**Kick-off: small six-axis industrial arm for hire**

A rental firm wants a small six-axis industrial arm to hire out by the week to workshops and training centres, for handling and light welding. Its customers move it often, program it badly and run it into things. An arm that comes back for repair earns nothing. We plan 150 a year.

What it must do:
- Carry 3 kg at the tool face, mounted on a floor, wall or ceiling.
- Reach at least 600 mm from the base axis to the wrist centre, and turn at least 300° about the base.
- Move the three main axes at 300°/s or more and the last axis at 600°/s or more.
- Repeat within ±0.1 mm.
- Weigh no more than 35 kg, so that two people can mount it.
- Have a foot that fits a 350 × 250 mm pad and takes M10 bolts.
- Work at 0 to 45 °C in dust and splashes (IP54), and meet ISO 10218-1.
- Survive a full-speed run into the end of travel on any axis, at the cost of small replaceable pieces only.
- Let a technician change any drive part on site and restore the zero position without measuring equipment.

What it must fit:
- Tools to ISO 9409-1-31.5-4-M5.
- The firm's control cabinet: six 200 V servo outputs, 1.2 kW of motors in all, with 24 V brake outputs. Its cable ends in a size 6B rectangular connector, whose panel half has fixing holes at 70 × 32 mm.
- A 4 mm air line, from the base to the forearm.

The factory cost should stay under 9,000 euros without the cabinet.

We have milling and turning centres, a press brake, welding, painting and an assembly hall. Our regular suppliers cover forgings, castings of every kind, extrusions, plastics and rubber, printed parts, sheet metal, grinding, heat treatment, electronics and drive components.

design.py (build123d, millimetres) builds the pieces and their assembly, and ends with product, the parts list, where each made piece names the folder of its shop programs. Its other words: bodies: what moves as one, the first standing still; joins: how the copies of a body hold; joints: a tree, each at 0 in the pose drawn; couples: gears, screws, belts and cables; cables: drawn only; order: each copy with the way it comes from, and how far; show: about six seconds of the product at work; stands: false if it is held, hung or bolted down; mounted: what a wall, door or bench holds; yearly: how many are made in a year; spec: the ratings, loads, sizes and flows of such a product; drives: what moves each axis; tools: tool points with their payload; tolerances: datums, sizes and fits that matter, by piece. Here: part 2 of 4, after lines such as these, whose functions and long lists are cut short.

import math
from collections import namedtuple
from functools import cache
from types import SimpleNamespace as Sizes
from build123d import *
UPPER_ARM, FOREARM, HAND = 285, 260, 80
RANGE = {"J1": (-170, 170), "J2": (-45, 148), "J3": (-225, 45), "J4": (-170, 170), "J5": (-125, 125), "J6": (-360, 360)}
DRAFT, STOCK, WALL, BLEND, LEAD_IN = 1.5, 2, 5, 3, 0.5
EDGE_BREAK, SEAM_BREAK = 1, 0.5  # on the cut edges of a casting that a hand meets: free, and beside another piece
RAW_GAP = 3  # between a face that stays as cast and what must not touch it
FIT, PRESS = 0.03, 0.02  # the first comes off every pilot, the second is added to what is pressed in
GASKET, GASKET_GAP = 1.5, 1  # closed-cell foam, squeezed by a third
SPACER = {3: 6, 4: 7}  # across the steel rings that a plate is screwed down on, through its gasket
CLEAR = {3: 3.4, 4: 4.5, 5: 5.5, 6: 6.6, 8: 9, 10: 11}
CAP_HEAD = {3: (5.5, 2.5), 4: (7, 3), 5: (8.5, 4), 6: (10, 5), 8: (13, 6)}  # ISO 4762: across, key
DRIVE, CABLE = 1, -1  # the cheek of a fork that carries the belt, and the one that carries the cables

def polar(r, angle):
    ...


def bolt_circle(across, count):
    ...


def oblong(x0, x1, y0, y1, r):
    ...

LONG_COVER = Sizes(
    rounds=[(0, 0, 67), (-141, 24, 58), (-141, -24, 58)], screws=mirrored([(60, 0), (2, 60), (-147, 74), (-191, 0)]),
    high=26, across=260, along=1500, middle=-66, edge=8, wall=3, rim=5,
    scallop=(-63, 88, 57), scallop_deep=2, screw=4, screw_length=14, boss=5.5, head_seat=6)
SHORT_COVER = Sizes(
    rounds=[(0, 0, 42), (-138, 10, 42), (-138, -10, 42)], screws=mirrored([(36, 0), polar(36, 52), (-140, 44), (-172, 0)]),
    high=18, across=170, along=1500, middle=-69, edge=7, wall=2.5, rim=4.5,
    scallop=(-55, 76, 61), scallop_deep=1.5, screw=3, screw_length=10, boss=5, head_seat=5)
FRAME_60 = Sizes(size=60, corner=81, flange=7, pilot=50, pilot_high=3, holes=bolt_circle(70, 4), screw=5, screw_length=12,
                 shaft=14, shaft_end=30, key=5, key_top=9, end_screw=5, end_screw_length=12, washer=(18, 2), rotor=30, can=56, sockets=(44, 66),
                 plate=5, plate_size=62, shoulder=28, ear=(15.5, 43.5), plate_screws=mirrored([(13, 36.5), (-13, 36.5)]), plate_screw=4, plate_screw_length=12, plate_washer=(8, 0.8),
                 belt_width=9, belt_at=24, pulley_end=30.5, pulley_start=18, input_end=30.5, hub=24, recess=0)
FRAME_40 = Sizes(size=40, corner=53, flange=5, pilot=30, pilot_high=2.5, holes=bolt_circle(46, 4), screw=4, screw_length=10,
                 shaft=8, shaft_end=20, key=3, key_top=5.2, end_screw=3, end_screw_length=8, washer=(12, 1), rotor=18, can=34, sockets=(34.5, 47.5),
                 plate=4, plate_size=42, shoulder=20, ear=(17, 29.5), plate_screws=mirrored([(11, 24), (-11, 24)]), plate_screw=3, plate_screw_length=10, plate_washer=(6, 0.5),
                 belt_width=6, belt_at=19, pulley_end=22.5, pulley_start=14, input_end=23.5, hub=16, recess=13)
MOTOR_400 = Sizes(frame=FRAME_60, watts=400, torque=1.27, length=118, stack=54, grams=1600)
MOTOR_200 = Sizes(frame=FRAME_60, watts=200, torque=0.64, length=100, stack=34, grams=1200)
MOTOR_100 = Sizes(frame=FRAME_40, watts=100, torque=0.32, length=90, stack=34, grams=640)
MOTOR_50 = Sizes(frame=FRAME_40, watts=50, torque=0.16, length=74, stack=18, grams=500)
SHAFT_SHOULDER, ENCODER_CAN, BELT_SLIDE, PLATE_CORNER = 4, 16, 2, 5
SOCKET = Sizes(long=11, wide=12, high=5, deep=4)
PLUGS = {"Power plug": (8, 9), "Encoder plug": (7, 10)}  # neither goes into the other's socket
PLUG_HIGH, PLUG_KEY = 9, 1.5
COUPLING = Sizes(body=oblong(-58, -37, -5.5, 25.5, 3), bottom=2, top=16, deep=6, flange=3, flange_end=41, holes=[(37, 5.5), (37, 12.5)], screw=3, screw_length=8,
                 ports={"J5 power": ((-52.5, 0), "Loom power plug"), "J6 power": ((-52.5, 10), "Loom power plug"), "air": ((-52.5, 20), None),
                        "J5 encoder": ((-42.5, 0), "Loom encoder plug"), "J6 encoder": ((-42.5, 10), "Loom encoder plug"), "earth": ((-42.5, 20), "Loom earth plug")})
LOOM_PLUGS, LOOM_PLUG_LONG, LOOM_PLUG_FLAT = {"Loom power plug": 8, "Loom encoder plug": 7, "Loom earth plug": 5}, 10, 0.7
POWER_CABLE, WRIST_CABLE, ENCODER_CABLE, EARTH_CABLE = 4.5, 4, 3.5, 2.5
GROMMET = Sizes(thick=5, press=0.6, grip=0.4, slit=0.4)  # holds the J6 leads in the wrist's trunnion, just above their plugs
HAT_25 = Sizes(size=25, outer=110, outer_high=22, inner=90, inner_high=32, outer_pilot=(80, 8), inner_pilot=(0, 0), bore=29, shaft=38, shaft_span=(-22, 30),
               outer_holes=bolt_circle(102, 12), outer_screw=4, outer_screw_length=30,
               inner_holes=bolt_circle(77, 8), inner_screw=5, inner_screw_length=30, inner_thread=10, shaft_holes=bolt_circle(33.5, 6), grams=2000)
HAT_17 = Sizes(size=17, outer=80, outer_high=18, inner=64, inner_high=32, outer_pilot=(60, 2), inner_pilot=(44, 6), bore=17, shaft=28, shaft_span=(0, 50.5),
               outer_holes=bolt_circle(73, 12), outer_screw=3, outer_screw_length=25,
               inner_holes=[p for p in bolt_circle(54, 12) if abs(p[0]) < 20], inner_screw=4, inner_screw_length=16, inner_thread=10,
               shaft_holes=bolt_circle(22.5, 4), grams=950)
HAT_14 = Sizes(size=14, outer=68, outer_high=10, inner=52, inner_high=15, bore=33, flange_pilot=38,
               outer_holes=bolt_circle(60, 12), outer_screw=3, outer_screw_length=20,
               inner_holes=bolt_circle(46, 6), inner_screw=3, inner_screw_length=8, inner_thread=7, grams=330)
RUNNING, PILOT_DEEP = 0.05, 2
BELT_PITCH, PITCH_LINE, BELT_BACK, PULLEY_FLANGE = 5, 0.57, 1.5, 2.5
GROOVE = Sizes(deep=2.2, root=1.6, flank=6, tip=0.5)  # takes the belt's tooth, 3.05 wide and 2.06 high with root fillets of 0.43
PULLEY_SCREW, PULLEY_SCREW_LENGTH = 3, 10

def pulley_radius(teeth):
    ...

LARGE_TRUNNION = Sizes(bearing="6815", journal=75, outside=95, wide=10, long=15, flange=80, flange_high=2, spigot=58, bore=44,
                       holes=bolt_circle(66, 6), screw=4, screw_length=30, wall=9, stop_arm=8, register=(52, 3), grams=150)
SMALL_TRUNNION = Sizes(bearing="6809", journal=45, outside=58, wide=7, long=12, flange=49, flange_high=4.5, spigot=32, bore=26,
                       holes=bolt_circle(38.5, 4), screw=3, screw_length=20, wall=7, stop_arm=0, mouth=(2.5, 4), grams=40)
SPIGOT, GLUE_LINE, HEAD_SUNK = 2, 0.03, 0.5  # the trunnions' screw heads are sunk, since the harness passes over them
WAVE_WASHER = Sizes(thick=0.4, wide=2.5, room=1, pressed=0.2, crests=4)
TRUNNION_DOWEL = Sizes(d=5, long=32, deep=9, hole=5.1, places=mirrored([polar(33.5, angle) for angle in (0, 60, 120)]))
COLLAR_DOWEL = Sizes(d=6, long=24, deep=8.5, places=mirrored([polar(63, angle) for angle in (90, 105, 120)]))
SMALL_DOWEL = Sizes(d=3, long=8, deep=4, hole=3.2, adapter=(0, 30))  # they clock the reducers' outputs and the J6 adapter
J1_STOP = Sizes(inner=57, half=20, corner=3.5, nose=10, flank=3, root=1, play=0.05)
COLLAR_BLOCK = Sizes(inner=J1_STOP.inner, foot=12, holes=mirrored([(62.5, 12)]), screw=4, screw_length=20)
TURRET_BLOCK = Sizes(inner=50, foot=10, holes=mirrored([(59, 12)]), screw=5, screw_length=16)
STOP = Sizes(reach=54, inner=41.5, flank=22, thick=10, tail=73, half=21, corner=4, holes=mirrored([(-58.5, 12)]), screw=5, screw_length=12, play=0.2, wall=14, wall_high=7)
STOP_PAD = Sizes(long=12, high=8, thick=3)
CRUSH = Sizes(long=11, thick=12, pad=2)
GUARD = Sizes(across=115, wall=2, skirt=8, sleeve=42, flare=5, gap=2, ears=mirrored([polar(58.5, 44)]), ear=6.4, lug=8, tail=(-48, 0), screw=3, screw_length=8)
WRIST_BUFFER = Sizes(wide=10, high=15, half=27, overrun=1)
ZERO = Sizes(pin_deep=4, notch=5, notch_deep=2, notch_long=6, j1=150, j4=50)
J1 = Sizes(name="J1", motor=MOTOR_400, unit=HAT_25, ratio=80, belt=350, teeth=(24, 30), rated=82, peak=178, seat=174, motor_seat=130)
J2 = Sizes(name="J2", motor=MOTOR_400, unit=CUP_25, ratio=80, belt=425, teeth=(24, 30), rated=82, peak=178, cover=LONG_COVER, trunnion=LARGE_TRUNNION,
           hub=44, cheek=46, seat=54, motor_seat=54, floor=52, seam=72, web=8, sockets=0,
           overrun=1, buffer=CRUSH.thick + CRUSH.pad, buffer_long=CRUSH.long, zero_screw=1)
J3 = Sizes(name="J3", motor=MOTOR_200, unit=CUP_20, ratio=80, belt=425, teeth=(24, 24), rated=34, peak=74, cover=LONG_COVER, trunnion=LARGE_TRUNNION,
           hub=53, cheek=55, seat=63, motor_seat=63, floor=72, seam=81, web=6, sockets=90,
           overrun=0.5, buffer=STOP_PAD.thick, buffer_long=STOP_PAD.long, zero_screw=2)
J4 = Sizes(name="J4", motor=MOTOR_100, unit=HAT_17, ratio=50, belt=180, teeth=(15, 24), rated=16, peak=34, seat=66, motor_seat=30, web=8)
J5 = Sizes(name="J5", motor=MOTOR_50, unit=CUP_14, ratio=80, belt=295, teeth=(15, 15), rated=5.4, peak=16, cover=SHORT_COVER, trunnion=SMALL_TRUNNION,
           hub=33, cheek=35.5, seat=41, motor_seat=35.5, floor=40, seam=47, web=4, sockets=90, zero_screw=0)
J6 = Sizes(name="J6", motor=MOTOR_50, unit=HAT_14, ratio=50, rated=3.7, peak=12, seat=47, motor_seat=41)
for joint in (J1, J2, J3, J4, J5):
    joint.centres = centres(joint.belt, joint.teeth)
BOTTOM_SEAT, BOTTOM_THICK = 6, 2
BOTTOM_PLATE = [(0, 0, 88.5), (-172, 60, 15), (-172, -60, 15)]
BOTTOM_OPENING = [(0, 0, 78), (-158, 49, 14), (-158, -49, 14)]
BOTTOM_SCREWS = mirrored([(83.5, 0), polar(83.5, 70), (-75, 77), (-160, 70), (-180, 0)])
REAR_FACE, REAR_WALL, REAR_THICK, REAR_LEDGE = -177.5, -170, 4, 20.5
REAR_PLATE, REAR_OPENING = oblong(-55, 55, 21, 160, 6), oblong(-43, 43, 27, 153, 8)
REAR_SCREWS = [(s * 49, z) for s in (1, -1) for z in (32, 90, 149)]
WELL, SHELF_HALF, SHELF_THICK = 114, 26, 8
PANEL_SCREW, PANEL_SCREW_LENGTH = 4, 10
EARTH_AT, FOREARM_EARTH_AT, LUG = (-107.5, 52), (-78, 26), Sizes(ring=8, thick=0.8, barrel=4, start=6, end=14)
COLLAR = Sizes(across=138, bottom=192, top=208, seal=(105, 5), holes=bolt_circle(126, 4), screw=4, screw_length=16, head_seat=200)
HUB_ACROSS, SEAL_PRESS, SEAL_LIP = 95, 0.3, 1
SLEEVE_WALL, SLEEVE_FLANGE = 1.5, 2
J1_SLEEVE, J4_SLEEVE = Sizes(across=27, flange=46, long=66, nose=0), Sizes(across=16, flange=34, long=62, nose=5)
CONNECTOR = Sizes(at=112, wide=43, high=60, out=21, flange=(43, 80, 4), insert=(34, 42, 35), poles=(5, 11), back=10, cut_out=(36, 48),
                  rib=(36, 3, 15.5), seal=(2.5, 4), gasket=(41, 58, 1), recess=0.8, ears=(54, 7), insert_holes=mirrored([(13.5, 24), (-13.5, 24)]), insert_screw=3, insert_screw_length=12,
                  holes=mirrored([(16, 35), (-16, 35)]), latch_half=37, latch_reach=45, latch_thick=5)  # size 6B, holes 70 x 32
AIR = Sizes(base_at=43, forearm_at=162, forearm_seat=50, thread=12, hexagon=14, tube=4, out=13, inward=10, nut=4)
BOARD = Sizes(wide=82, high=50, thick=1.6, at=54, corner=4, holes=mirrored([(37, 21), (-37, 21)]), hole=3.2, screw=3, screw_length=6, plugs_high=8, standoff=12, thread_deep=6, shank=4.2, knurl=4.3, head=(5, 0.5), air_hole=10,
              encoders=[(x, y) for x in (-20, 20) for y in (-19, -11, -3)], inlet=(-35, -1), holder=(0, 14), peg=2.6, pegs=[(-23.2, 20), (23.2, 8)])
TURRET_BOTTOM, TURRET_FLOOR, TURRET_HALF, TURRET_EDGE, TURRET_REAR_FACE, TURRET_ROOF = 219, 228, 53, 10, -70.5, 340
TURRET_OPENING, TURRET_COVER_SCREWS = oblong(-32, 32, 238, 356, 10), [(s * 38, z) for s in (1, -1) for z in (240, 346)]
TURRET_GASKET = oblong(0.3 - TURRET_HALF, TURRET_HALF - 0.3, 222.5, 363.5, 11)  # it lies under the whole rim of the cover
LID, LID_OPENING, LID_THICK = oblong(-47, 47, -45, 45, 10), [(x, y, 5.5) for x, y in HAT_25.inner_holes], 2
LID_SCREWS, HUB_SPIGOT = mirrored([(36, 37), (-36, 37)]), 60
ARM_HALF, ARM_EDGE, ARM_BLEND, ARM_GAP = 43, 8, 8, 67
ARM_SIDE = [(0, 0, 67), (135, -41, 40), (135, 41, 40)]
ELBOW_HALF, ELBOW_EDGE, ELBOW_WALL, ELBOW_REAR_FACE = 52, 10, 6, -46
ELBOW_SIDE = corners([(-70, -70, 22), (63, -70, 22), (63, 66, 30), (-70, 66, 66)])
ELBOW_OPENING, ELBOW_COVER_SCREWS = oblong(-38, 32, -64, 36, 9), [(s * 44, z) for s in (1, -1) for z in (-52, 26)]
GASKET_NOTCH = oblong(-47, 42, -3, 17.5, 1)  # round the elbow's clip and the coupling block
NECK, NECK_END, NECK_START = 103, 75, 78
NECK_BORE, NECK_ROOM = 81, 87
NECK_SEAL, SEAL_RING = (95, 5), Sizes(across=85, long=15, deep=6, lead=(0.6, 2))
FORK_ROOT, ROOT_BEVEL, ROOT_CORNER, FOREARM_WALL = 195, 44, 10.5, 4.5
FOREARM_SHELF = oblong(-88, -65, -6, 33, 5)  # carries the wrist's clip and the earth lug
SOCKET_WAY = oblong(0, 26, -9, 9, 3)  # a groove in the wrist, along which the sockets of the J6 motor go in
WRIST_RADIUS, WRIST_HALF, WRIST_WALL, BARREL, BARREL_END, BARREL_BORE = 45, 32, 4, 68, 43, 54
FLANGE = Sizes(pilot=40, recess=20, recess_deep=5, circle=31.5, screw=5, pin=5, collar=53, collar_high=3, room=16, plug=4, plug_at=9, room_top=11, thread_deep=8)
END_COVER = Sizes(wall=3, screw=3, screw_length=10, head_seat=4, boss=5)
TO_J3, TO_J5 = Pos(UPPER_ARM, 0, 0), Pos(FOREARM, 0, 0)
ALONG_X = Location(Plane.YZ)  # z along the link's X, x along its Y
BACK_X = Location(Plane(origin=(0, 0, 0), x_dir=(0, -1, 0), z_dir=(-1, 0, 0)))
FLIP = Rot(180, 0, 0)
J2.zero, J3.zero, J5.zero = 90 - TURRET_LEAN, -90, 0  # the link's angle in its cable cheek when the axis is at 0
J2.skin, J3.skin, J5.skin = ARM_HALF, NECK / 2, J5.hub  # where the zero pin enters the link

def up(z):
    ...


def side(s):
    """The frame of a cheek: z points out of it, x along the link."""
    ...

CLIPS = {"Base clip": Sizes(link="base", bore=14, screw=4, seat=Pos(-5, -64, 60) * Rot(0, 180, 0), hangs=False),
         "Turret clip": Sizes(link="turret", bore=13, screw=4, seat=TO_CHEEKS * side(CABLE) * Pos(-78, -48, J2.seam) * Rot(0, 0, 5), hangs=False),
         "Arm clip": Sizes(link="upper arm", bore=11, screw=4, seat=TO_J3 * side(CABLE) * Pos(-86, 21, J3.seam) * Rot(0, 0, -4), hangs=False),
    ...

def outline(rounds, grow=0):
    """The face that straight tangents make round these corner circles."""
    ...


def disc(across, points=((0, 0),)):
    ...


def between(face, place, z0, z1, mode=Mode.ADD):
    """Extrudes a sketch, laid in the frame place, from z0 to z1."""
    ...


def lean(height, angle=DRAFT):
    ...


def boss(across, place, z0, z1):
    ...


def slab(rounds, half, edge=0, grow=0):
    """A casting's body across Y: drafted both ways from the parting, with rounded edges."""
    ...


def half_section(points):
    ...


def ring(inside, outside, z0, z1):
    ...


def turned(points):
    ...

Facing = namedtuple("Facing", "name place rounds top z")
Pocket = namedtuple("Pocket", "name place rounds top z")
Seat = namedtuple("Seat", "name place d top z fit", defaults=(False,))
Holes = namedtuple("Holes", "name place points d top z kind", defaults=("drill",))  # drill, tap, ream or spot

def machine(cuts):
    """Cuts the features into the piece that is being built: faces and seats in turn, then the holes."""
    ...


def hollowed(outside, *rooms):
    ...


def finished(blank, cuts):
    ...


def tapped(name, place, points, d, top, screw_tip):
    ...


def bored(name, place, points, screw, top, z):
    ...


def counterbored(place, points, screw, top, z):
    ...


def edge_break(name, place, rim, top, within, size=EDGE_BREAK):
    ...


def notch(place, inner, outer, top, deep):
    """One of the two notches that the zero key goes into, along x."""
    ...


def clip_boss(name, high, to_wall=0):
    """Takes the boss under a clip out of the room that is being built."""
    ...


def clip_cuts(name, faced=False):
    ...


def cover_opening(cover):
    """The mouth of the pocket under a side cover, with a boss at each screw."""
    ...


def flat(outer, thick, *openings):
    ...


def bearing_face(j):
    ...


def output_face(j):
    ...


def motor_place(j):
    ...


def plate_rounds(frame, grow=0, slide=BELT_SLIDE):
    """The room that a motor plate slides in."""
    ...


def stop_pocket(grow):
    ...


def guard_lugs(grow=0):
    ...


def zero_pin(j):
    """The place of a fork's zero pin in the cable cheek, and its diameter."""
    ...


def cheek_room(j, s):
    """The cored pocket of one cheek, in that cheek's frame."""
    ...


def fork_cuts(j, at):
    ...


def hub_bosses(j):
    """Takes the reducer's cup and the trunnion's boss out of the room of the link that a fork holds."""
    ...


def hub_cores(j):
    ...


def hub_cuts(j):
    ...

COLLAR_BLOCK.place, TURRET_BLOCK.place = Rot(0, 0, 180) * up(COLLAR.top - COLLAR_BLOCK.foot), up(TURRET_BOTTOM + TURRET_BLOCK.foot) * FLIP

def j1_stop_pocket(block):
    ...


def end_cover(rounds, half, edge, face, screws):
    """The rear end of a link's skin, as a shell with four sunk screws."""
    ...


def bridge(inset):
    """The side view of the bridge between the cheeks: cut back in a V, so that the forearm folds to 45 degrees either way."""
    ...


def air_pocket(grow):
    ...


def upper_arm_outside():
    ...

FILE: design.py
@cache
def upper_arm_gap():
    with BuildPart() as gap:
        between(outline(oblong(80, UPPER_ARM + 90, -110, 110, 10)) - bridge(0), side(CABLE), -ARM_GAP, ARM_GAP)
        fillet([e for e in gap.edges() if abs(e.center().Y) > ARM_GAP - 0.01], BLEND)
        for s in (DRIVE, CABLE):
            with Locations(TO_J3 * side(s) * up(J3.cheek)):
                Cone(63, 67, ARM_GAP - J3.cheek, align=(Align.CENTER, Align.CENTER, Align.MIN), mode=Mode.SUBTRACT)
        with Locations(TO_J3 * side(CABLE) * Pos(-43, 0, J3.cheek)):  # backs the stop block's pocket
            Cone(37, 41, ARM_GAP - J3.cheek, align=(Align.CENTER, Align.CENTER, Align.MIN), mode=Mode.SUBTRACT)
        add(air_pocket(0))
    return gap.part


@cache
def upper_arm_room():
    inner = J3.floor - WALL - 0.5
    with BuildPart() as waist:
        between(outline(LONG_COVER.rounds, -LONG_COVER.rim), TO_J3 * side(CABLE), -J3.cheek, inner)
        for ends in ((-inner, -J3.cheek), (inner, J3.floor + 1)):  # the cover screws' bosses are cored out under their threads
            between(cover_opening(LONG_COVER), TO_J3 * side(CABLE), *ends)
        between(outline(plate_rounds(FRAME_60, WALL + 0.5)), TO_J3 * side(DRIVE) * motor_place(J3), J3.cheek, J3.floor, Mode.SUBTRACT)
        between(bridge(WALL), side(CABLE), -J3.seam, J3.seam, Mode.INTERSECT)
    with BuildPart() as room:
        between(outline(ARM_SIDE, -WALL - 1), side(CABLE), WALL - ARM_HALF, ARM_HALF - WALL)
        fillet([e for e in room.edges() if abs(e.center().Y) > ARM_HALF - WALL - 0.01], 4)
        between(bridge(WALL), side(CABLE), -J3.seam, J3.seam, Mode.INTERSECT)
        hub_bosses(J2)
        between(disc(11, zero_pin(J2)[0]), side(CABLE) * Rot(0, 0, -J2.zero), ARM_HALF - 9, ARM_HALF, Mode.SUBTRACT)
        add(waist.part)
        add(air_pocket(WALL), mode=Mode.SUBTRACT)
        hub_cores(J2)
        add([TO_J3 * side(s) * cheek_room(J3, s) for s in (DRIVE, CABLE)])
        clip_boss("Arm clip", J3.seam - J3.floor + 1)
    return room.part


def upper_arm_cuts():
    return fork_cuts(J3, TO_J3) + hub_cuts(J2) + clip_cuts("Arm clip", faced=True)


def make_upper_arm():
    return finished(hollowed(upper_arm_outside(), upper_arm_gap(), upper_arm_room()), upper_arm_cuts())


# ================================================================ Elbow
@cache
def elbow_outside():
    with BuildPart() as elbow:
        add(slab(ELBOW_SIDE, ELBOW_HALF, ELBOW_EDGE))
        split(bisect_by=Plane.YZ.offset(ELBOW_REAR_FACE - STOCK))
        between(disc(NECK), ALONG_X, 40, NECK_END + STOCK)
        fillet(elbow.edges(Select.NEW), 2)
        boss(J3.trunnion.flange + 2, side(CABLE), ELBOW_HALF - 1, J3.hub + STOCK)
    return elbow.part


@cache
def elbow_room():
    wall, shelf = J4.seat - J4.web - 1.5, J4.motor_seat + FRAME_40.plate
    with BuildPart() as room:
        add(slab(ELBOW_SIDE, ELBOW_HALF - ELBOW_WALL, ELBOW_EDGE - WALL, -WALL))
        between(outline(oblong(ELBOW_REAR_FACE + 10, wall, -90, 90, 1)), side(CABLE), -60, 60, Mode.INTERSECT)
        fillet([e for face in room.faces().filter_by(Plane.YZ) for e in face.edges()], BLEND)
        between(outline(ELBOW_OPENING), ALONG_X, ELBOW_REAR_FACE - STOCK, ELBOW_REAR_FACE + 11)
        hub_bosses(J3)
        clip_boss("Loom clip", 18, 12)
        for s in (1, -1):
            between(outline(oblong(*sorted((s * 19.5, s * 70)), -90, -24.5, 3)), ALONG_X, shelf - STOCK, shelf + 6, Mode.SUBTRACT)
        hub_cores(J3)
        between(disc(HAT_17.inner_pilot[0] - 2 * STOCK), ALONG_X, wall - 1, J4.seat + STOCK)
        between(disc(NECK_ROOM - 2 * STOCK), ALONG_X, J4.seat + STOCK, NECK_END + STOCK)
    return room.part


J4_MOTOR = ALONG_X * Rot(0, 0, 90) * motor_place(J4)


def elbow_cuts():
    shelf, pilot, shoulder = J4.motor_seat + FRAME_40.plate, HAT_17.inner_pilot[0], NECK_END - NECK_SEAL[1]
    return hub_cuts(J3) + [
        Seat("neck face", ALONG_X, NECK + 4, NECK_END + STOCK, NECK_END),
        Seat("lip seal seat", ALONG_X, NECK_SEAL[0], NECK_END, shoulder, fit=True),
        notch(ALONG_X * Rot(0, 0, ZERO.j4), NECK / 2 - ZERO.notch_deep, NECK / 2, NECK_END, ZERO.notch_long),
        Seat("J4 reducer seat", ALONG_X, NECK_ROOM, shoulder, J4.seat),
        Seat("J4 reducer pilot", ALONG_X, pilot, J4.seat, J4.seat - J4.web - 2, fit=True),
        bored("reducer screws", ALONG_X, HAT_17.inner_holes, HAT_17.inner_screw, J4.seat, J4.seat - J4.web - 1.5),
        Facing("cover face", BACK_X, oblong(-ELBOW_HALF, ELBOW_HALF, -70, 52, 12), STOCK - ELBOW_REAR_FACE, -ELBOW_REAR_FACE),
        Pocket("motor plate seat", J4_MOTOR * FLIP, oblong(-23, 26, -30, 30, 10.5), STOCK - shelf, -shelf),
        Holes("reducer screw seats", BACK_X, HAT_17.inner_holes, 8, 2.5 + J4.web - J4.seat, J4.web - J4.seat, "spot"),
        tapped("motor plate screws", J4_MOTOR * FLIP, FRAME_40.plate_screws, FRAME_40.plate_screw, -shelf, -shelf - 6),
        tapped("cover screws", BACK_X, ELBOW_COVER_SCREWS, END_COVER.screw, -ELBOW_REAR_FACE, -ELBOW_REAR_FACE - 6),
        tapped("coupling block screws", BACK_X, [(-y, z) for y, z in COUPLING.holes], COUPLING.screw, -ELBOW_REAR_FACE, COUPLING.flange - COUPLING.screw_length - ELBOW_REAR_FACE),
        *clip_cuts("Elbow clip", faced=True), *clip_cuts("Loom clip")]


def make_elbow_housing():
    return finished(hollowed(elbow_outside(), elbow_room()), elbow_cuts())


def make_elbow_cover():
    return end_cover(ELBOW_SIDE, ELBOW_HALF, ELBOW_EDGE, ELBOW_REAR_FACE, ELBOW_COVER_SCREWS)


# ================================================================ Forearm
J4_OUTPUT = J4.seat + HAT_17.inner_high
FOREARM_BULKHEAD = J4_OUTPUT + 9


@cache
def forearm_outside():
    with BuildPart() as forearm:
        add(TO_J5 * slab(SHORT_COVER.rounds, NECK / 2 + BLEND, grow=lean(J5.seam)))
        between(disc(NECK), ALONG_X, NECK_START - STOCK, 118)
        fillet(forearm.edges(Select.NEW), BLEND)
        between(outline(oblong(60, 320, -70, 70, 5)), side(CABLE), -J5.seam - STOCK, J5.seam + STOCK, Mode.INTERSECT)
        with Locations(Pos(AIR.forearm_at, 0, -AIR.forearm_seat + 1) * FLIP):
            Cone(13, 9, 5)
    return forearm.part


def fork_gap(shift=0):
    return oblong(FORK_ROOT + shift, FOREARM + 60, -J5.cheek, J5.cheek, ROOT_CORNER)


@cache
def forearm_gap():
    """The root's corners are bevelled at 45 degrees, to clear the tool flange."""
    with BuildPart() as gap:
        loft([up(z) * outline(fork_gap(ROOT_BEVEL - abs(z) - STOCK), -STOCK) for z in (-60, STOCK - ROOT_BEVEL, ROOT_BEVEL - STOCK, 60)], ruled=True)
    return gap.part


@cache
def forearm_fork():
    """The fork's edges are cast with a chamfer, of which the edge break is left once its inside is milled."""
    with BuildPart() as fork:
        add(forearm_outside())
        add(forearm_gap(), mode=Mode.SUBTRACT)
        chamfer(fork.edges(Select.NEW), STOCK + EDGE_BREAK)
    return fork.part


@cache
def forearm_room():
    with BuildPart() as room:
        between(cover_opening(SHORT_COVER), TO_J5 * side(CABLE), WALL - J5.floor, J5.floor + 1)
        split(bisect_by=Plane.YZ.offset(FORK_ROOT - FOREARM_WALL), keep=Keep.BOTTOM)
        split(bisect_by=Plane.YZ.offset(FOREARM_BULKHEAD))
        closed = [*room.faces().filter_by(Plane.YZ), room.faces().sort_by(Axis.Y)[-1]]
        fillet([e for e in room.edges() if e.center().Y > -J5.floor and any(e in face.edges() for face in closed)], BLEND - 0.5)
        between(outline(plate_rounds(FRAME_40, WALL + 0.5)), TO_J5 * side(DRIVE) * motor_place(J5), J5.motor_seat - 6, J5.floor, Mode.SUBTRACT)
        add([TO_J5 * side(s) * cheek_room(J5, s) for s in (DRIVE, CABLE)])
        split(bisect_by=Plane.YZ.offset(FOREARM_BULKHEAD))
        between(outline(FOREARM_SHELF), TO_J5 * side(CABLE), J5.floor - 1, J5.seam + STOCK, Mode.SUBTRACT)
        with Locations(Pos(AIR.forearm_at, 0, 4 - AIR.forearm_seat)):
            Cone(14, 10, 8, mode=Mode.SUBTRACT)
        between(disc(NECK_BORE - 2 * STOCK), ALONG_X, NECK_START - STOCK, J4_OUTPUT - STOCK)
    return room.part


def forearm_cuts():
    pilot, deep = HAT_17.outer_pilot
    under, air, cable = FLIP, [(AIR.forearm_at, 0)], TO_J5 * side(CABLE)
    neck = (disc(NECK) & outline(oblong(-J5.seam, J5.seam, -NECK, NECK, 1))).face()
    seam, past_the_neck = outline(SHORT_COVER.rounds, lean(EDGE_BREAK)), oblong(NECK_START + 10 - FOREARM, NECK, -NECK, NECK, 10)
    return fork_cuts(J5, TO_J5) + clip_cuts("Forearm clip", faced=True) + [
        *[edge_break("edge of the cover seam", TO_J5 * side(s), seam, J5.seam, past_the_neck, SEAM_BREAK) for s in (DRIVE, CABLE)],
        tapped("wrist clip screw", CLIPS["Wrist clip"].seat, [(0, 0)], CLIPS["Wrist clip"].screw, 0, J5.floor - 1.5 - J5.seam),
        tapped("earth screw", cable, [FOREARM_EARTH_AT], PANEL_SCREW, J5.seam, J5.floor - 1.5),
        Seat("neck face", BACK_X, NECK + 4, STOCK - NECK_START, -NECK_START),
        edge_break("edge of the neck", BACK_X, neck, -NECK_START, oblong(-NECK, NECK, -NECK, NECK, 10)),
        notch(BACK_X * Rot(0, 0, 180 - ZERO.j4), NECK / 2 - ZERO.notch_deep, NECK / 2, -NECK_START, ZERO.notch_long),
        Seat("J4 output seat", BACK_X, NECK_BORE, -NECK_START, -J4_OUTPUT),
        Seat("seal ring seat", BACK_X, SEAL_RING.across + GLUE_LINE, -NECK_START, -NECK_START - SEAL_RING.deep, fit=True),
        Seat("J4 output pilot", BACK_X, pilot, -J4_OUTPUT, -J4_OUTPUT - deep - 0.2, fit=True),
        Seat("sleeve recess", BACK_X, J4_SLEEVE.flange + 0.4, -J4_OUTPUT - deep, -J4_OUTPUT - deep - SLEEVE_FLANGE),
        Holes("sleeve bore", BACK_X, [(0, 0)], J4_SLEEVE.across, -J4_OUTPUT - deep - SLEEVE_FLANGE, -FOREARM_BULKHEAD - 1, "ream"),
        tapped("output screws", BACK_X, HAT_17.outer_holes, HAT_17.outer_screw, -J4_OUTPUT, -J4_OUTPUT - 7),
        *[Pocket("fork, to its middle", place, fork_gap(), NECK / 2, -0.5) for place in (Location(), under)],
        Holes("air fitting seat", under, air, 20, AIR.forearm_seat + 3, AIR.forearm_seat, "spot"),
        tapped("air fitting", under, air, AIR.thread, AIR.forearm_seat, AIR.forearm_seat - 8)]


def make_forearm():
    return finished(hollowed(forearm_fork(), forearm_room()), forearm_cuts())


# ================================================================ Wrist
@cache
def wrist_outside():
    with BuildPart() as wrist:
        revolve(half_section([(0, -WRIST_HALF), (WRIST_RADIUS - lean(WRIST_HALF), -WRIST_HALF), (WRIST_RADIUS, 0), (WRIST_RADIUS - lean(WRIST_HALF), WRIST_HALF), (0, WRIST_HALF)]), Axis.Z)
    with BuildPart() as housing:
        add(side(CABLE) * wrist.part)
        add(ALONG_X * Rot(0, 0, 90) * turned([(0, 18), (WRIST_HALF - 1, 18), (BARREL / 2, 27), (BARREL / 2, BARREL_END + STOCK), (0, BARREL_END + STOCK)]))
        fillet(housing.edges(Select.NEW), 1.5)
        boss(J5.trunnion.flange + 2, side(CABLE), WRIST_HALF - 1, J5.hub + STOCK)
    return housing.part


@cache
def wrist_room():
    clear = FRAME_40.size / 2 + RAW_GAP
    with BuildPart() as room:
        between(disc(2 * (WRIST_RADIUS - WRIST_WALL)), side(CABLE), -clear, J5.hub - J5.trunnion.wall)
        fillet(room.edges().filter_by(GeomType.CIRCLE), 2)
        split(bisect_by=Plane.YZ.offset(27), keep=Keep.BOTTOM)
        between(disc(J5.unit.output - 1), side(DRIVE), output_face(J5) - J5.web - STOCK, clear, Mode.SUBTRACT)
        between(outline(SOCKET_WAY), side(CABLE), 0, clear + SOCKET.high)
        between(disc(BARREL_BORE - 2 * STOCK), ALONG_X, 26, BARREL_END + STOCK)
        hub_cores(J5)
    return room.part


def wrist_cuts():
    return hub_cuts(J5) + [
        *[Pocket("flat on the barrel", side(s), oblong(16, BARREL_END + 14, -16, 16, 10.5), BARREL / 2 + STOCK, J5.hub) for s in (DRIVE, CABLE)],
        Seat("barrel face", ALONG_X, BARREL + 4, BARREL_END + STOCK, BARREL_END),
        Seat("J6 adapter pilot", ALONG_X, BARREL_BORE, BARREL_END, 22, fit=True),
        tapped("J6 reducer screws", ALONG_X, HAT_14.outer_holes, HAT_14.outer_screw, BARREL_END, BARREL_END - 6),
        Holes("adapter dowel", ALONG_X, [SMALL_DOWEL.adapter], SMALL_DOWEL.d, BARREL_END, BARREL_END - SMALL_DOWEL.deep - 1, "ream")]


def make_wrist_housing():
    return finished(hollowed(wrist_outside(), wrist_room()), wrist_cuts())


# ================================================================ Turned pieces; each half section is (r, z), anticlockwise
def collar_section():
    c, lip = COLLAR, HUB_ACROSS / 2 + 1.5
    inner, seal = HAT_25.outer / 2 + 0.5, c.top - c.seal[1]
    return [(inner, c.bottom - SPIGOT), (WELL / 2 - 0.1, c.bottom - SPIGOT), (WELL / 2 - 0.1, c.bottom), (c.across / 2, c.bottom), (c.across / 2, c.top),
            (c.seal[0] / 2, c.top), (c.seal[0] / 2, seal), (lip, seal), (lip, seal - 2), (inner, seal - 2)]


def collar_cuts():
    c, b, top = COLLAR, COLLAR_BLOCK, Location()
    return [Holes("counterbores", top, c.holes, CAP_HEAD[c.screw][0] + 1, c.top, c.head_seat, "spot"),
            bored("screw holes", top, c.holes, c.screw, c.head_seat, c.bottom),
            Holes("dowel holes", top, COLLAR_DOWEL.places, COLLAR_DOWEL.d, c.top, c.bottom - 0.5, "ream"),
            j1_stop_pocket(b),
            bored("stop block screws", b.place, b.holes, b.screw, 0, c.bottom - c.top + b.foot),
            notch(Rot(0, 0, ZERO.j1), c.seal[0] / 2 + 3, c.across / 2, c.top, ZERO.notch_deep)]


def make_j1_collar():
    return finished(turned(collar_section()), collar_cuts())


J1_OUTPUT = J1.seat + HAT_25.inner_high


def hub_section():
    skirt, spigot, recess = J1_OUTPUT - 4, (HUB_SPIGOT - FIT) / 2, J1_SLEEVE.flange / 2 + 0.2
    throat, shelf = J1_SLEEVE.across / 2, J1_OUTPUT + SLEEVE_FLANGE
    return [(HAT_25.inner / 2, skirt), (HUB_ACROSS / 2, skirt), (HUB_ACROSS / 2, TURRET_BOTTOM), (spigot, TURRET_BOTTOM), (spigot, TURRET_BOTTOM + 3),
            (spigot - 4, TURRET_BOTTOM + 3), (throat, shelf + 2), (throat, shelf), (recess, shelf), (recess, J1_OUTPUT), (HAT_25.inner / 2, J1_OUTPUT)]


def hub_holes():
    return [bored("screw holes", Location(), HAT_25.inner_holes, HAT_25.inner_screw, TURRET_BOTTOM, J1_OUTPUT)]


def make_j1_hub():
    return finished(turned(hub_section()), hub_holes())


def sleeve_section(s):
    r, bore = (s.across - 0.1) / 2, s.across / 2 - SLEEVE_WALL
    nose = [(r, SLEEVE_FLANGE), (r, SLEEVE_FLANGE + s.nose)] if s.nose else []
    return [(bore, -s.long), (r, -s.long), (r, 0), (s.flange / 2, 0), (s.flange / 2, SLEEVE_FLANGE), *nose, (bore, SLEEVE_FLANGE + s.nose)]


def make_j1_sleeve():
    return turned(sleeve_section(J1_SLEEVE))


def make_j4_sleeve():
    return turned(sleeve_section(J4_SLEEVE))


def seal_ring_section(stock=0):
    r, (slope, long) = SEAL_RING.across / 2 + stock, SEAL_RING.lead
    return [(NECK_BORE / 2, 0), (r - slope, 0), (r, long), (r, SEAL_RING.long), (NECK_BORE / 2, SEAL_RING.long)]


def make_j4_seal_ring():
    return turned(seal_ring_section())


def trunnion_section(t):
    spigot, journal, top = (t.spigot - FIT) / 2, (t.journal + PRESS) / 2, t.long + t.flange_high
    if t.stop_arm:
        register, high = (t.register[0] - FIT) / 2, t.register[1]
        end = [(register, top), (register, top + high), (t.bore / 2, top + high)]
    else:
        end = [(t.bore / 2 + t.mouth[0], top), (t.bore / 2, top - t.mouth[1])]
    return [(t.bore / 2, -SPIGOT), (spigot, -SPIGOT), (spigot, 0), (journal, 0), (journal, t.long), (t.flange / 2, t.long), (t.flange / 2, top), *end]


def trunnion_holes(t):
    top = t.long + t.flange_high
    if not t.stop_arm:
        return counterbored(Location(), t.holes, t.screw, top, 0)
    return [bored("screw holes", Location(), t.holes, t.screw, top, 0), Holes("dowel holes", Location(), TRUNNION_DOWEL.places, TRUNNION_DOWEL.hole, top, -0.5)]


def make_large_trunnion():
    return finished(turned(trunnion_section(LARGE_TRUNNION)), trunnion_holes(LARGE_TRUNNION))


def make_small_trunnion():
    return finished(turned(trunnion_section(SMALL_TRUNNION)), trunnion_holes(SMALL_TRUNNION))


def adapter_section():
    step, face = BARREL_END - J6.motor_seat, J6.seat - J6.motor_seat
    bore, spigot, pilot = FRAME_40.pilot / 2, (BARREL_BORE - FIT) / 2, (HAT_14.bore - FIT) / 2
    return [(bore, 0), (spigot, 0), (spigot, step), (BARREL / 2, step), (BARREL / 2, face), (pilot, face), (pilot, face + PILOT_DEEP), (bore, face + PILOT_DEEP)]


def adapter_holes():
    step, face = BARREL_END - J6.motor_seat, J6.seat - J6.motor_seat
    return [notch(Location(), BARREL / 2 - ZERO.notch_deep, BARREL / 2, face, face - step + 0.5),
            bored("reducer screws", Location(), HAT_14.outer_holes, HAT_14.outer_screw, face, step),
            Holes("dowel hole", Location(), [SMALL_DOWEL.adapter], SMALL_DOWEL.hole, face, step - 0.5),
            tapped("motor screws", Location(), FRAME_40.holes, FRAME_40.screw, face, 0)]


def make_j6_adapter():
    return finished(turned(adapter_section()), adapter_holes())


J6_OUTPUT = J6.seat + HAT_14.inner_high


def flange_section():
    f, face, spigot = FLANGE, HAND - J6_OUTPUT, (HAT_14.flange_pilot - FIT) / 2
    return [(0, f.room_top), (f.room / 2, f.room_top), (f.room / 2, -PILOT_DEEP), (spigot, -PILOT_DEEP), (spigot, 0), (f.collar / 2, 0), (f.collar / 2, f.collar_high),
            (f.pilot / 2, f.collar_high), (f.pilot / 2, face), (f.recess / 2, face), (f.recess / 2, face - f.recess_deep), (0, face - f.recess_deep)]


GREASE_PORT = up(FLANGE.plug_at) * Rot(0, -90, 0)


def flange_holes():
    f, face = FLANGE, HAND - J6_OUTPUT
    return [tapped("tool screws, ISO 9409-1-31.5-4-M5", Location(), bolt_circle(f.circle, 4), f.screw, face, face - f.thread_deep),
            Holes("tool pin", Location(), [(0, f.circle / 2)], f.pin, face, face - 6, "ream"),
            bored("reducer screws", FLIP, HAT_14.inner_holes, HAT_14.inner_screw, 0, -f.collar_high),
            notch(FLIP, f.collar / 2 - ZERO.notch_deep, f.collar / 2, 0, f.collar_high + 0.5),
            tapped("grease port", GREASE_PORT, [(0, 0)], f.plug, f.pilot / 2, f.room / 2 - 0.5)]


def make_tool_flange():
    return finished(turned(flange_section()), flange_holes())

# ================================================================ Pulleys; z = 0 is the motor's flange face
def pulley_sizes(j, driven):
    """A motor's pulley has its flange on the near side of the belt, the reducer's on the far side."""
    frame, teeth = j.motor.frame, j.teeth[driven]
    r, near, far = pulley_radius(teeth), frame.belt_at - frame.belt_width / 2 - 0.5, frame.belt_at + frame.belt_width / 2 + 0.5
    rim, bore, clamp, hollow = r + PULLEY_FLANGE, frame.shaft / 2, frame.shaft_end + 0.5, driven and hasattr(j.unit, "shaft_holes")
    start, end = (frame.pulley_start, frame.input_end) if driven else (SHAFT_SHOULDER, frame.pulley_end)
    back = near - (frame.input_end - far)
    outer = [(r, start), (r, far), (rim, far), (rim, end)] if driven else [(frame.hub / 2, start), (frame.hub / 2, back), (rim, back), (rim, near), (r, near), (r, end)]
    if hollow:
        bore, web = (J1_SLEEVE if j is J1 else J4_SLEEVE).across / 2 + 0.5, shaft_face(j)
        inner = [(j.unit.shaft / 2, end), (j.unit.shaft / 2, web), (bore, web)]
    else:
        inner = [(frame.recess / 2, end), (frame.recess / 2, clamp), (bore, clamp)] if frame.recess else [(bore, end)]
    return Sizes(teeth=teeth, radius=r, section=[(bore, start), *outer, *inner], start=start, end=end,
                 place=FLIP if driven else Location(), top=-start if driven else end, floor=-far if driven else near,
                 key=None if hollow else (frame.key, frame.key_top + 0.2),
                 holes=[bored("screw holes", FLIP, j.unit.shaft_holes, PULLEY_SCREW, -start, -shaft_face(j))] if hollow else [])


def shaft_face(j):
    """The end of a hollow reducer's input shaft, from the motor's flange face."""
    return (J1.seat + HAT_25.shaft_span[0] if j is J1 else J4_OUTPUT - HAT_17.shaft_span[1]) - j.motor_seat


def groove_side(radius):
    """One side of the groove that lies on +x: its bottom, both ends of its flank, and where the tip's round meets the rim."""
    g, along, across = GROOVE, Vector(*polar(1, GROOVE.flank)), Vector(*polar(1, GROOVE.flank + 90))
    root = Vector(radius - g.deep + g.root, 0)
    start = root + across * (g.root + g.tip)
    tip = start + along * (math.sqrt((radius - g.tip) ** 2 - start.dot(across) ** 2) - start.dot(along))
    return Vector(radius - g.deep, 0), root + across * g.root, tip - across * g.tip, tip.normalized() * radius


def pulley(j, driven):
    p = pulley_sizes(j, driven)
    bottom, flank_start, flank_end, rim = groove_side(p.radius)
    with BuildSketch() as groove:
        with BuildLine():
            RadiusArc(bottom, flank_start, GROOVE.root)
            Line(flank_start, flank_end)
            RadiusArc(flank_end, rim, -GROOVE.tip)
            Polyline(rim, rim + (1, 0), (rim.X + 1, 0))
            mirror(about=Plane.XZ)
        make_face()
    with BuildSketch() as grooves:
        with PolarLocations(0, p.teeth):
            add(groove.sketch)
    with BuildPart() as piece:
        revolve(half_section(p.section), Axis.Z)
        between(grooves.sketch, p.place, p.floor, p.top, Mode.SUBTRACT)
        if p.key:
            with Locations((0, 0, p.start)):
                Box(p.key[1], p.key[0], p.end - p.start, align=(Align.MIN, Align.CENTER, Align.MIN), mode=Mode.SUBTRACT)
        machine(p.holes)
    return piece.part


def make_motor_pulley_24t():
    return pulley(J2, False)


def make_motor_pulley_15t():
    return pulley(J5, False)


def make_j1_input_pulley():
    return pulley(J1, True)


def make_j2_input_pulley():
    return pulley(J2, True)


def make_j3_input_pulley():
    return pulley(J3, True)


def make_j4_input_pulley():
    return pulley(J4, True)


def make_j5_input_pulley():
    return pulley(J5, True)


# ================================================================ Plates, stops, gaskets, board
def motor_plate_blank(frame):
    with BuildSketch() as slots:
        with Locations(*frame.plate_screws):
            SlotCenterToCenter(BELT_SLIDE, CLEAR[frame.plate_screw])
    return flat(outline(plate_rounds(frame, slide=0)), frame.plate, slots.sketch, disc(frame.pilot - 2))


def motor_plate_cuts(frame):
    return [Seat("motor pilot", FLIP, frame.pilot, 0, -frame.plate - 0.5, fit=True),
            tapped("motor screws", FLIP, [(x, -y) for x, y in frame.holes], frame.screw, 0, -frame.plate)]


def make_large_motor_plate():
    return finished(motor_plate_blank(FRAME_60), motor_plate_cuts(FRAME_60))


def make_small_motor_plate():
    return finished(motor_plate_blank(FRAME_40), motor_plate_cuts(FRAME_40))


def sector(half, back=0):
    """A wedge about +x; its flanks stand so far back from the radii at half the angle."""
    apex, (x, y) = back / math.sin(math.radians(half)), polar(100, half)
    with BuildSketch() as wedge:
        Polygon((apex, 0), (apex + x, -y), (apex + 150, 0), (apex + x, y), align=None)
    return wedge.sketch


def dog_angle(j):
    low, high = RANGE[j.name]
    return 180 - STOP.flank - (high - low) / 2 - j.overrun


def stop_arm_blank(j):
    t = j.trunnion
    with BuildSketch() as shape:
        add(sector(dog_angle(j), j.buffer))
        Circle(STOP.reach, mode=Mode.INTERSECT)
        Circle(t.flange / 2)
        fillet([v for v in shape.vertices() if v.Y and math.hypot(v.X, v.Y) < t.flange / 2 + 0.1], 1.5)
    return flat(shape.sketch, t.stop_arm, disc(t.register[0] - 2))


def stop_arm_holes(t):
    return [Seat("register", Location(), t.register[0], t.stop_arm, -0.5, fit=True), *counterbored(Location(), t.holes, t.screw, t.stop_arm, 0),
            Holes("dowel holes", Location(), TRUNNION_DOWEL.places, TRUNNION_DOWEL.hole, t.stop_arm, -0.5)]


def make_j2_stop_arm():
    return finished(stop_arm_blank(J2), stop_arm_holes(J2.trunnion))


def make_j3_stop_arm():
    return finished(stop_arm_blank(J3), stop_arm_holes(J3.trunnion))


def stop_block_blank():
    with BuildSketch() as shape:
        add(outline(oblong(-STOP.tail, 0, -STOP.half, STOP.half, STOP.corner)))
        add(sector(STOP.flank), rotation=180, mode=Mode.INTERSECT)
        Circle(STOP.inner, mode=Mode.SUBTRACT)
    return flat(shape.sketch, STOP.thick)


def stop_block_holes():
    return [*counterbored(Location(), STOP.holes, STOP.screw, STOP.thick, 0), tapped("guard screw", Location(), [GUARD.tail], GUARD.screw, STOP.thick, 0)]


def make_stop_block():
    return finished(stop_block_blank(), stop_block_holes())


def j1_stop_holes(b):
    return counterbored(Location(), b.holes, b.screw, b.foot, 0)


def j1_stop_block(b):
    """About the axis of J1; z = 0 is the floor of its pocket."""
    s, top = J1_STOP, b.foot + J1_STOP.nose
    shoulders = [(Rot(0, 0, turn * s.flank) * ALONG_X, turn * s.half) for turn in (1, -1)]
    if b.inner < s.inner:
        shoulders += [(Pos(s.inner, -COLLAR.across / 2) * side(1) * Rot(0, 0, 180), s.half)]
    with BuildPart() as block:
        between(outline(oblong(b.inner, COLLAR.across, -s.half, s.half, s.corner), -s.play) & disc(COLLAR.across), Location(), 0, top)
        for place, beside in shoulders:
            with BuildSketch(Plane(place)):
                with Locations((beside, top)):
                    RectangleRounded(2 * s.half, 2 * s.nose, s.root)
            extrude(amount=COLLAR.across, mode=Mode.SUBTRACT)
        machine(j1_stop_holes(b))
    return block.part


def make_collar_stop_block():
    return j1_stop_block(COLLAR_BLOCK)


def make_turret_stop_block():
    return j1_stop_block(TURRET_BLOCK)


def buffer(long, thick):
    with BuildSketch() as face:
        Rectangle(long, STOP_PAD.high)
    return flat(face.sketch, thick)


def make_stop_pad():
    return buffer(STOP_PAD.long, STOP_PAD.thick)


def make_j2_stop_pad():
    return buffer(CRUSH.long, CRUSH.pad)


def make_j2_crush_block():
    return buffer(CRUSH.long, CRUSH.thick)


def make_cable_guard():
    """z = 0 is the cover's seam."""
    g, here, block = GUARD, Location(), bearing_face(J2) + STOP.thick - J2.seam
    rim, bore, end = g.across / 2, g.sleeve / 2 - g.wall, J2.hub - SPIGOT - 1 - J2.seam
    with BuildSketch(Plane.XZ) as section:
        Polygon((bore, end), (bore + g.wall, end), (bore + g.wall, -g.wall), (rim - g.wall, -g.wall), (rim - g.wall, -g.skirt), (rim, -g.skirt), (rim, 0), (bore, 0), align=None)
        for corner, radius in (((bore, 0), g.flare), ((bore + g.wall, -g.wall), g.flare - g.wall), ((rim, 0), g.wall), ((bore, end), g.wall - 0.5)):
            fillet(section.vertices().sort_by_distance((*corner, 0))[0], radius)
    with BuildPart() as guard:
        revolve(section.sketch, Axis.Z)
        between(disc(2 * (LONG_COVER.boss + g.gap + 1), LONG_COVER.screws[:3]) + guard_lugs(g.gap), here, -g.skirt, 0, Mode.SUBTRACT)
        between(outline(stop_pocket(STOP.wall + g.gap)) - disc(g.across - 2 * g.wall - 1), here, -g.skirt, -g.wall, Mode.SUBTRACT)
        between(disc(g.lug, [g.tail]), here, block, 0)
        for x, y in g.ears:
            with BuildSketch(Plane(Pos(x, y) * Rot(0, 0, math.degrees(math.atan2(y, x))))):
                with Locations((-g.lug / 2 - g.gap / 2, 0)):
                    SlotCenterToCenter(g.lug + g.gap, g.ear)
            extrude(amount=g.wall)
        between(disc(CLEAR[g.screw], [g.tail, *g.ears]), here, block, g.wall, Mode.SUBTRACT)
    return guard.part


def make_wrist_buffer():
    """About the axis of J5; its slopes lie along the barrel at both ends of the overrun."""
    b, root, angle = WRIST_BUFFER, FORK_ROOT - FOREARM, math.radians(RANGE["J5"][1] + WRIST_BUFFER.overrun)
    slope_x = lambda y: (y * math.cos(angle) - BARREL / 2) / math.sin(angle)
    slope_y = lambda x: (x * math.sin(angle) + BARREL / 2) / math.cos(angle)
    half = [(root + b.high, slope_y(root + b.high)), (slope_x(b.half), b.half), (root, b.half)]
    with BuildSketch() as wedge:
        Polygon(*half, *[(x, -y) for x, y in half[::-1]], align=None)
    return flat(wedge.sketch, b.wide)


def make_wrist_grommet():
    """Slit from its rim to each lead; x runs along J6."""
    g, rim = GROMMET, SMALL_TRUNNION.bore + GROMMET.press
    with BuildSketch() as slits:
        for z, lead in zip(FRAME_40.sockets, (WRIST_CABLE, ENCODER_CABLE)):
            with Locations(Rot(0, 0, 0 if z < J6.motor_seat else 180) * Pos(abs(J6.motor_seat - z), 0)):
                Circle((lead - g.grip) / 2)
                Rectangle(rim, g.slit, align=(Align.MIN, Align.CENTER))
    return flat(disc(rim), g.thick, slits.sketch)


def make_bottom_plate():
    return flat(outline(BOTTOM_PLATE), BOTTOM_THICK, disc(CLEAR[PANEL_SCREW], BOTTOM_SCREWS))


def make_bottom_gasket():
    return flat(outline(BOTTOM_PLATE), GASKET, outline(BOTTOM_OPENING), disc(SPACER[PANEL_SCREW], BOTTOM_SCREWS))


def connector_plate_blank():
    wide, high = CONNECTOR.cut_out
    return flat(outline(REAR_PLATE), REAR_THICK, disc(CLEAR[PANEL_SCREW], REAR_SCREWS), outline(oblong(-wide / 2, wide / 2, CONNECTOR.at - high / 2, CONNECTOR.at + high / 2, 2)))


def connector_plate_holes():
    here = Location()
    return [tapped("connector screws", Pos(0, CONNECTOR.at), CONNECTOR.holes, PANEL_SCREW, REAR_THICK, 0),
            Holes("air fitting", here, [(0, AIR.base_at)], AIR.thread + 0.2, REAR_THICK, -0.5),
            Holes("standoff heads", Pos(0, BOARD.at), BOARD.holes, BOARD.head[0], REAR_THICK, REAR_THICK - BOARD.head[1], "spot"),
            Holes("standoffs", Pos(0, BOARD.at), BOARD.holes, BOARD.shank, REAR_THICK, -0.5)]


def make_connector_plate():
    return finished(connector_plate_blank(), connector_plate_holes())


def make_connector_gasket():
    return flat(outline(REAR_PLATE), GASKET, outline(REAR_OPENING), disc(SPACER[PANEL_SCREW], REAR_SCREWS))


def make_turret_lid():
    return flat(outline(LID), LID_THICK, disc(CLEAR[END_COVER.screw], LID_SCREWS))


def make_lid_gasket():
    return flat(outline(LID), GASKET, outline(LID_OPENING), disc(SPACER[END_COVER.screw], LID_SCREWS))


def make_turret_cover_gasket():
    return flat(outline(TURRET_GASKET), GASKET, outline(TURRET_OPENING), disc(CLEAR[END_COVER.screw] + 2.9, TURRET_COVER_SCREWS))


def make_elbow_gasket():
    return flat(outline(oblong(-51, 51, -69, 48, 12)), GASKET, outline(ELBOW_OPENING), outline(GASKET_NOTCH), disc(CLEAR[END_COVER.screw] + 2.9, ELBOW_COVER_SCREWS))


def make_battery_board():
    b = BOARD
    return flat(outline(oblong(-b.wide / 2, b.wide / 2, -b.high / 2, b.high / 2, b.corner)), b.thick, disc(b.hole, b.holes), disc(b.peg, b.pegs), disc(b.air_hole, [(0, AIR.base_at - b.at)]))


# ================================================================ Bought pieces
def keyed_end(frame, z0, z1):
    """Adds the key and the tapped end to a shaft that is being built."""
    with Locations((0, 0, z0)):
        Box(frame.key_top, frame.key, z1 - z0 - 0.5, align=(Align.MIN, Align.CENTER, Align.MIN))
    between(disc(frame.end_screw), Location(), z1 - frame.end_screw_length, z1, Mode.SUBTRACT)


def rotor_span(motor):
    front = -motor.frame.flange - 5
    return front - motor.stack, front, ENCODER_CAN / 2 - motor.length


@cache
def motor_case(watts):
    """Stator, brake and encoder; z = 0 is the flange face."""
    motor = MOTORS[watts]
    f, here, (back, front, tail) = motor.frame, Location(), rotor_span(motor)
    circle, can = 2 * math.hypot(*f.holes[0]), ENCODER_CAN - motor.length
    with BuildSketch() as flange:
        Rectangle(f.size, f.size)
        Circle(f.corner / 2, mode=Mode.INTERSECT)
        add(disc(CLEAR[f.screw], f.holes), mode=Mode.SUBTRACT)
    with BuildSketch() as body:
        Rectangle(f.size, f.size)
        Circle(circle / 2, mode=Mode.INTERSECT)
        add(disc(CAP_HEAD[f.screw][0] + 1, bolt_circle(circle, 4)), mode=Mode.SUBTRACT)
    with BuildPart() as case:
        between(flange.sketch, here, -f.flange, 0)
        between(body.sketch, here, can, -f.flange)
        revolve(half_section([(0, -motor.length), (f.can / 2, -motor.length), (f.can / 2, can), (0, can)]), Axis.Z)
        revolve(half_section(ring(0, f.pilot - FIT, -1, f.pilot_high)), Axis.Z)
        between(disc(f.shaft + 2 + 2 * RUNNING), here, tail - RUNNING, f.pilot_high, Mode.SUBTRACT)
        between(disc(f.rotor + 0.8), here, back - RUNNING, front + RUNNING, Mode.SUBTRACT)
        for place, plug in zip(socket_places(f), PLUGS):
            with Locations(place * up(SOCKET.deep - SOCKET.high)):
                Box(SOCKET.long, SOCKET.wide, SOCKET.high, align=(Align.CENTER, Align.CENTER, Align.MIN))
            add(place * keyed_plug(plug, 0), mode=Mode.SUBTRACT)
    return case.part


def socket_places(frame):
    """The floors of the power and the encoder socket."""
    return [Pos(SOCKET.deep - SOCKET.high - frame.size / 2, 0, -z) * Rot(0, -90, 0) for z in frame.sockets]


@cache
def keyed_plug(name, over):
    long, wide = PLUGS[name]
    with BuildPart() as plug:
        with BuildSketch() as keyed:
            Rectangle(long + over, wide + over)
            chamfer(keyed.vertices().group_by(Axis.X)[-1], PLUG_KEY)
        extrude(amount=PLUG_HIGH)
    return plug.part


@cache
def loom_plug(name, over):
    across = LOOM_PLUGS[name] + over
    with BuildPart() as plug:
        with BuildSketch():
            Circle(across / 2)
            split(bisect_by=Plane.YZ.offset(across / 2 - LOOM_PLUG_FLAT), keep=Keep.BOTTOM)
        extrude(amount=LOOM_PLUG_LONG)
    return plug.part


def port(line, below):
    """The floor of a line's socket in the coupling block: the main loom comes from above, the forearm's from below."""
    c = COUPLING
    return Pos(*c.ports[line][0]) * (up(c.bottom + c.deep) * FLIP if below else up(c.top - c.deep))


def loom_sockets(name):
    return [port(line, below) for below in (False, True) for line, (_, plug) in COUPLING.ports.items() if plug == name]


def make_coupling_block():
    """In the elbow's frame."""
    c, face = COUPLING, ELBOW_REAR_FACE
    with BuildPart() as block:
        between(outline(c.body), Location(), c.bottom, c.top)
        between(outline(oblong(0, c.flange_end, c.bottom, c.top, 3)) - disc(CLEAR[c.screw], c.holes), ALONG_X, face - c.flange, face)
        add([place * loom_plug(name, 0) for name in LOOM_PLUGS for place in loom_sockets(name)], mode=Mode.SUBTRACT)
        between(disc(AIR.tube, [c.ports["air"][0]]), Location(), c.bottom, c.top, Mode.SUBTRACT)
    return block.part


@cache
def motor_rotor(watts):
    motor = MOTORS[watts]
    f, (back, front, tail) = motor.frame, rotor_span(motor)
    journal, r = f.shaft / 2 + 1, (f.shaft - FIT) / 2
    with BuildPart() as rotor:
        revolve(half_section([(0, tail), (journal, tail), (journal, back), (f.rotor / 2, back), (f.rotor / 2, front), (journal, front),
                              (journal, SHAFT_SHOULDER), (r, SHAFT_SHOULDER), (r, f.shaft_end), (0, f.shaft_end)]), Axis.Z)
        keyed_end(f, SHAFT_SHOULDER + 2, f.shaft_end)
    return rotor.part


MOTORS = {m.watts: m for m in (MOTOR_400, MOTOR_200, MOTOR_100, MOTOR_50)}
FLEXSPLINE_WALL = 0.8


def pitch_radius(unit):
    return round(unit.size * 1.27, 1)


def race(r, z, unit):
    """The V in which the crossed rollers run, from below upward."""
    deep = round(unit.size / 14, 1)
    return [(r, z - deep - 0.3), (r + deep, z - 0.3), (r + deep, z + 0.3), (r, z + deep + 0.3)]


def cup_housing(j):
    """Circular spline, outer ring and input cover; z = 0 is the flange's seat."""
    u, g, spline = j.unit, RUNNING, pitch_radius(j.unit) + RUNNING
    nose, web, body, neck = u.pilot + 0.5 - u.length, u.output_thick - u.length - 0.3, (u.body - FIT) / 2, j.motor.frame.shaft / 2 + 1.5 + g
    with BuildPart() as housing:
        revolve(half_section([(u.output / 2 + g, nose), (body, nose), (body, 0), (u.across / 2, 0), (u.across / 2, u.flange), (u.cover / 2, u.flange), (u.cover / 2, u.cover_top),
                              (neck, u.cover_top), (neck, u.flange - 1), (spline, u.flange - 1), (spline, web), (u.output / 2 + g, web),
                              *race(u.output / 2 + g, (nose + web) / 2, u)[::-1]]), Axis.Z)
        between(disc(CLEAR[u.case_screw], u.case_holes), Location(), 0, u.flange, Mode.SUBTRACT)
    return housing.part


def cup_output(j):
    """Flexspline cup and output flange."""
    u, r, spline = j.unit, (j.unit.output - FIT) / 2, pitch_radius(j.unit)
    web, inside = u.output_thick - u.length, spline - FLEXSPLINE_WALL
    with BuildPart() as output:
        revolve(half_section([(0, -u.length), (r, -u.length), *race(r, (u.pilot + 0.2 - u.length + web) / 2, u), (r, web), (spline, web), (spline, u.flange - 2),
                              (inside, u.flange - 2), (inside, web + FLEXSPLINE_WALL), (0, web + FLEXSPLINE_WALL)]), Axis.Z)
        between(disc(u.output_screw, u.output_holes), Location(), -u.length, web - 1, Mode.SUBTRACT)
        between(disc(SMALL_DOWEL.hole, [u.dowel]), Location(), -u.length, SMALL_DOWEL.deep + 1 - u.length, Mode.SUBTRACT)
    return output.part


def cup_input(j):
    """Wave generator on its input shaft."""
    u, f, shift = j.unit, j.motor.frame, j.motor_seat - j.seat
    cam, neck, r = pitch_radius(u) - FLEXSPLINE_WALL - RUNNING, f.shaft / 2 + 1.5, (f.shaft - FIT) / 2
    foot, top, shoulder, end = u.output_thick - u.length + FLEXSPLINE_WALL + RUNNING, u.flange - 1 - RUNNING, f.pulley_start + shift, f.shaft_end + shift
    under = round(top - 0.4 * u.size, 2)
    with BuildPart() as generator:
        revolve(half_section([(0, foot), (neck, foot), (neck, under), (cam, under), (cam, top), (neck, top), (neck, shoulder), (r, shoulder), (r, end), (0, end)]), Axis.Z)
        keyed_end(f, shoulder + 0.5, end)
    return generator.part


def hat_levels(u):
    """The top of the flexspline's brim, and of its teeth."""
    return (4, u.inner_high - 4) if hasattr(u, "shaft") else (2, u.inner_high - 2.5)


def hat_outer(u):
    """Flexspline hat and outer ring; z = 0 is the ring's seat."""
    (brim, teeth), r, spline = hat_levels(u), u.inner / 2 + RUNNING, pitch_radius(u)
    if hasattr(u, "shaft"):
        bore, (pilot, deep) = u.shaft / 2 + RUNNING, u.outer_pilot
        start = [(bore, brim), (bore, -deep), ((pilot - FIT) / 2, -deep), ((pilot - FIT) / 2, 0)]
    else:
        start = [(u.bore / 2, brim), (u.bore / 2, 0)]
    with BuildPart() as outer:
        revolve(half_section([*start, (u.outer / 2, 0), (u.outer / 2, u.outer_high), (r, u.outer_high), *race(r, (brim + u.outer_high) / 2, u)[::-1], (r, brim),
                              (spline, brim), (spline, teeth), (spline - FLEXSPLINE_WALL, teeth), (spline - FLEXSPLINE_WALL, brim)]), Axis.Z)
        between(disc(CLEAR[u.outer_screw], u.outer_holes), Location(), 0, u.outer_high, Mode.SUBTRACT)
    return outer.part


def hat_inner(u):
    """Circular spline and inner ring."""
    (brim, teeth), r, spline = hat_levels(u), (u.inner - FIT) / 2, pitch_radius(u) + RUNNING
    if hasattr(u, "shaft"):
        bore, (pilot, deep) = u.shaft / 2 + RUNNING, u.inner_pilot
        boss = [((pilot - FIT) / 2, u.inner_high), ((pilot - FIT) / 2, u.inner_high + deep)] if pilot else []
        end = [*boss, (bore, u.inner_high + deep), (bore, teeth + 0.5), (spline, teeth + 0.5)]
    else:
        end = [(u.flange_pilot / 2, u.inner_high), (u.flange_pilot / 2, teeth + 0.5), (spline, teeth + 0.5)]
    with BuildPart() as inner:
        revolve(half_section([(spline, brim + RUNNING), (r, brim + RUNNING), *race(r, (brim + u.outer_high) / 2, u), (r, u.inner_high), *end]), Axis.Z)
        between(disc(u.inner_screw, u.inner_holes), Location(), u.inner_high - u.inner_thread, u.inner_high, Mode.SUBTRACT)
    return inner.part


def hollow_shaft_thread(u):
    low, high = u.shaft_span
    return (low, low + PULLEY_SCREW_LENGTH) if low < 0 else (high, high - PULLEY_SCREW_LENGTH)


def hollow_input(u):
    """Wave generator on its hollow shaft."""
    (brim, teeth), (low, high), r, cam = hat_levels(u), u.shaft_span, (u.shaft - FIT) / 2, pitch_radius(u) - FLEXSPLINE_WALL - RUNNING
    top = teeth + 0.5 - RUNNING
    under = round(top - 0.4 * u.size, 2)
    with BuildPart() as generator:
        revolve(half_section([(u.bore / 2, low), (r, low), (r, brim + RUNNING), (r + 2, brim + RUNNING), (r + 2, under), (cam, under), (cam, top), (r, top), (r, high), (u.bore / 2, high)]), Axis.Z)
        between(disc(PULLEY_SCREW, u.shaft_holes), Location(), *sorted(hollow_shaft_thread(u)), Mode.SUBTRACT)
    return generator.part


def direct_input():
    """The J6 wave generator, keyed on the motor's shaft."""
    f, shift, (_, teeth), cam = FRAME_40, J6.motor_seat - J6.seat, hat_levels(HAT_14), pitch_radius(HAT_14) - FLEXSPLINE_WALL - RUNNING
    low, high, hub = SHAFT_SHOULDER + shift, f.shaft_end + 0.5 + shift, f.hub / 2 - 1
    with BuildPart() as generator:
        revolve(half_section([(f.shaft / 2, low), (hub, low), (hub, teeth - 5), (cam, teeth - 5), (cam, teeth), (hub, teeth), (hub, high), (f.shaft / 2, high)]), Axis.Z)
        with Locations((0, 0, low)):
            Box(f.key_top + 0.2, f.key, high - low, align=(Align.MIN, Align.CENTER, Align.MIN), mode=Mode.SUBTRACT)
    return generator.part


def belt(j):  # its teeth are left out
    f, rounds = j.motor.frame, [(0, 0, pulley_radius(j.teeth[1])), (-j.centres, 0, pulley_radius(j.teeth[0]))]
    with BuildPart() as band:
        between(outline(rounds, BELT_BACK) - outline(rounds), Location(), f.belt_at - f.belt_width / 2, f.belt_at + f.belt_width / 2)
    return band.part


def bearing_ring(t, outer):
    third = (t.outside - t.journal) / 3
    return turned(ring(t.journal + third + 2 * RUNNING, t.outside, 0, t.wide) if outer else ring(t.journal, t.journal + third, 0, t.wide))


def wave_washer(t):  # drawn pressed, with straight flanks
    w, across = WAVE_WASHER, t.outside - 0.6
    rise, step = w.room + w.pressed - w.thick, across / (2 * w.crests - 2)
    wave = [(k * step - across / 2, rise * (1 - k % 2) - w.pressed / 2) for k in range(-1, 2 * w.crests)]
    with BuildPart() as washer:
        with BuildSketch(Plane.XZ):
            Polygon(*wave, *[(x, z + w.thick) for x, z in wave[::-1]], align=None)
        extrude(amount=across, both=True)
        between(disc(across) - disc(across - 2 * w.wide), Rot(0, 0, 45), -1, 3, Mode.INTERSECT)
    return washer.part
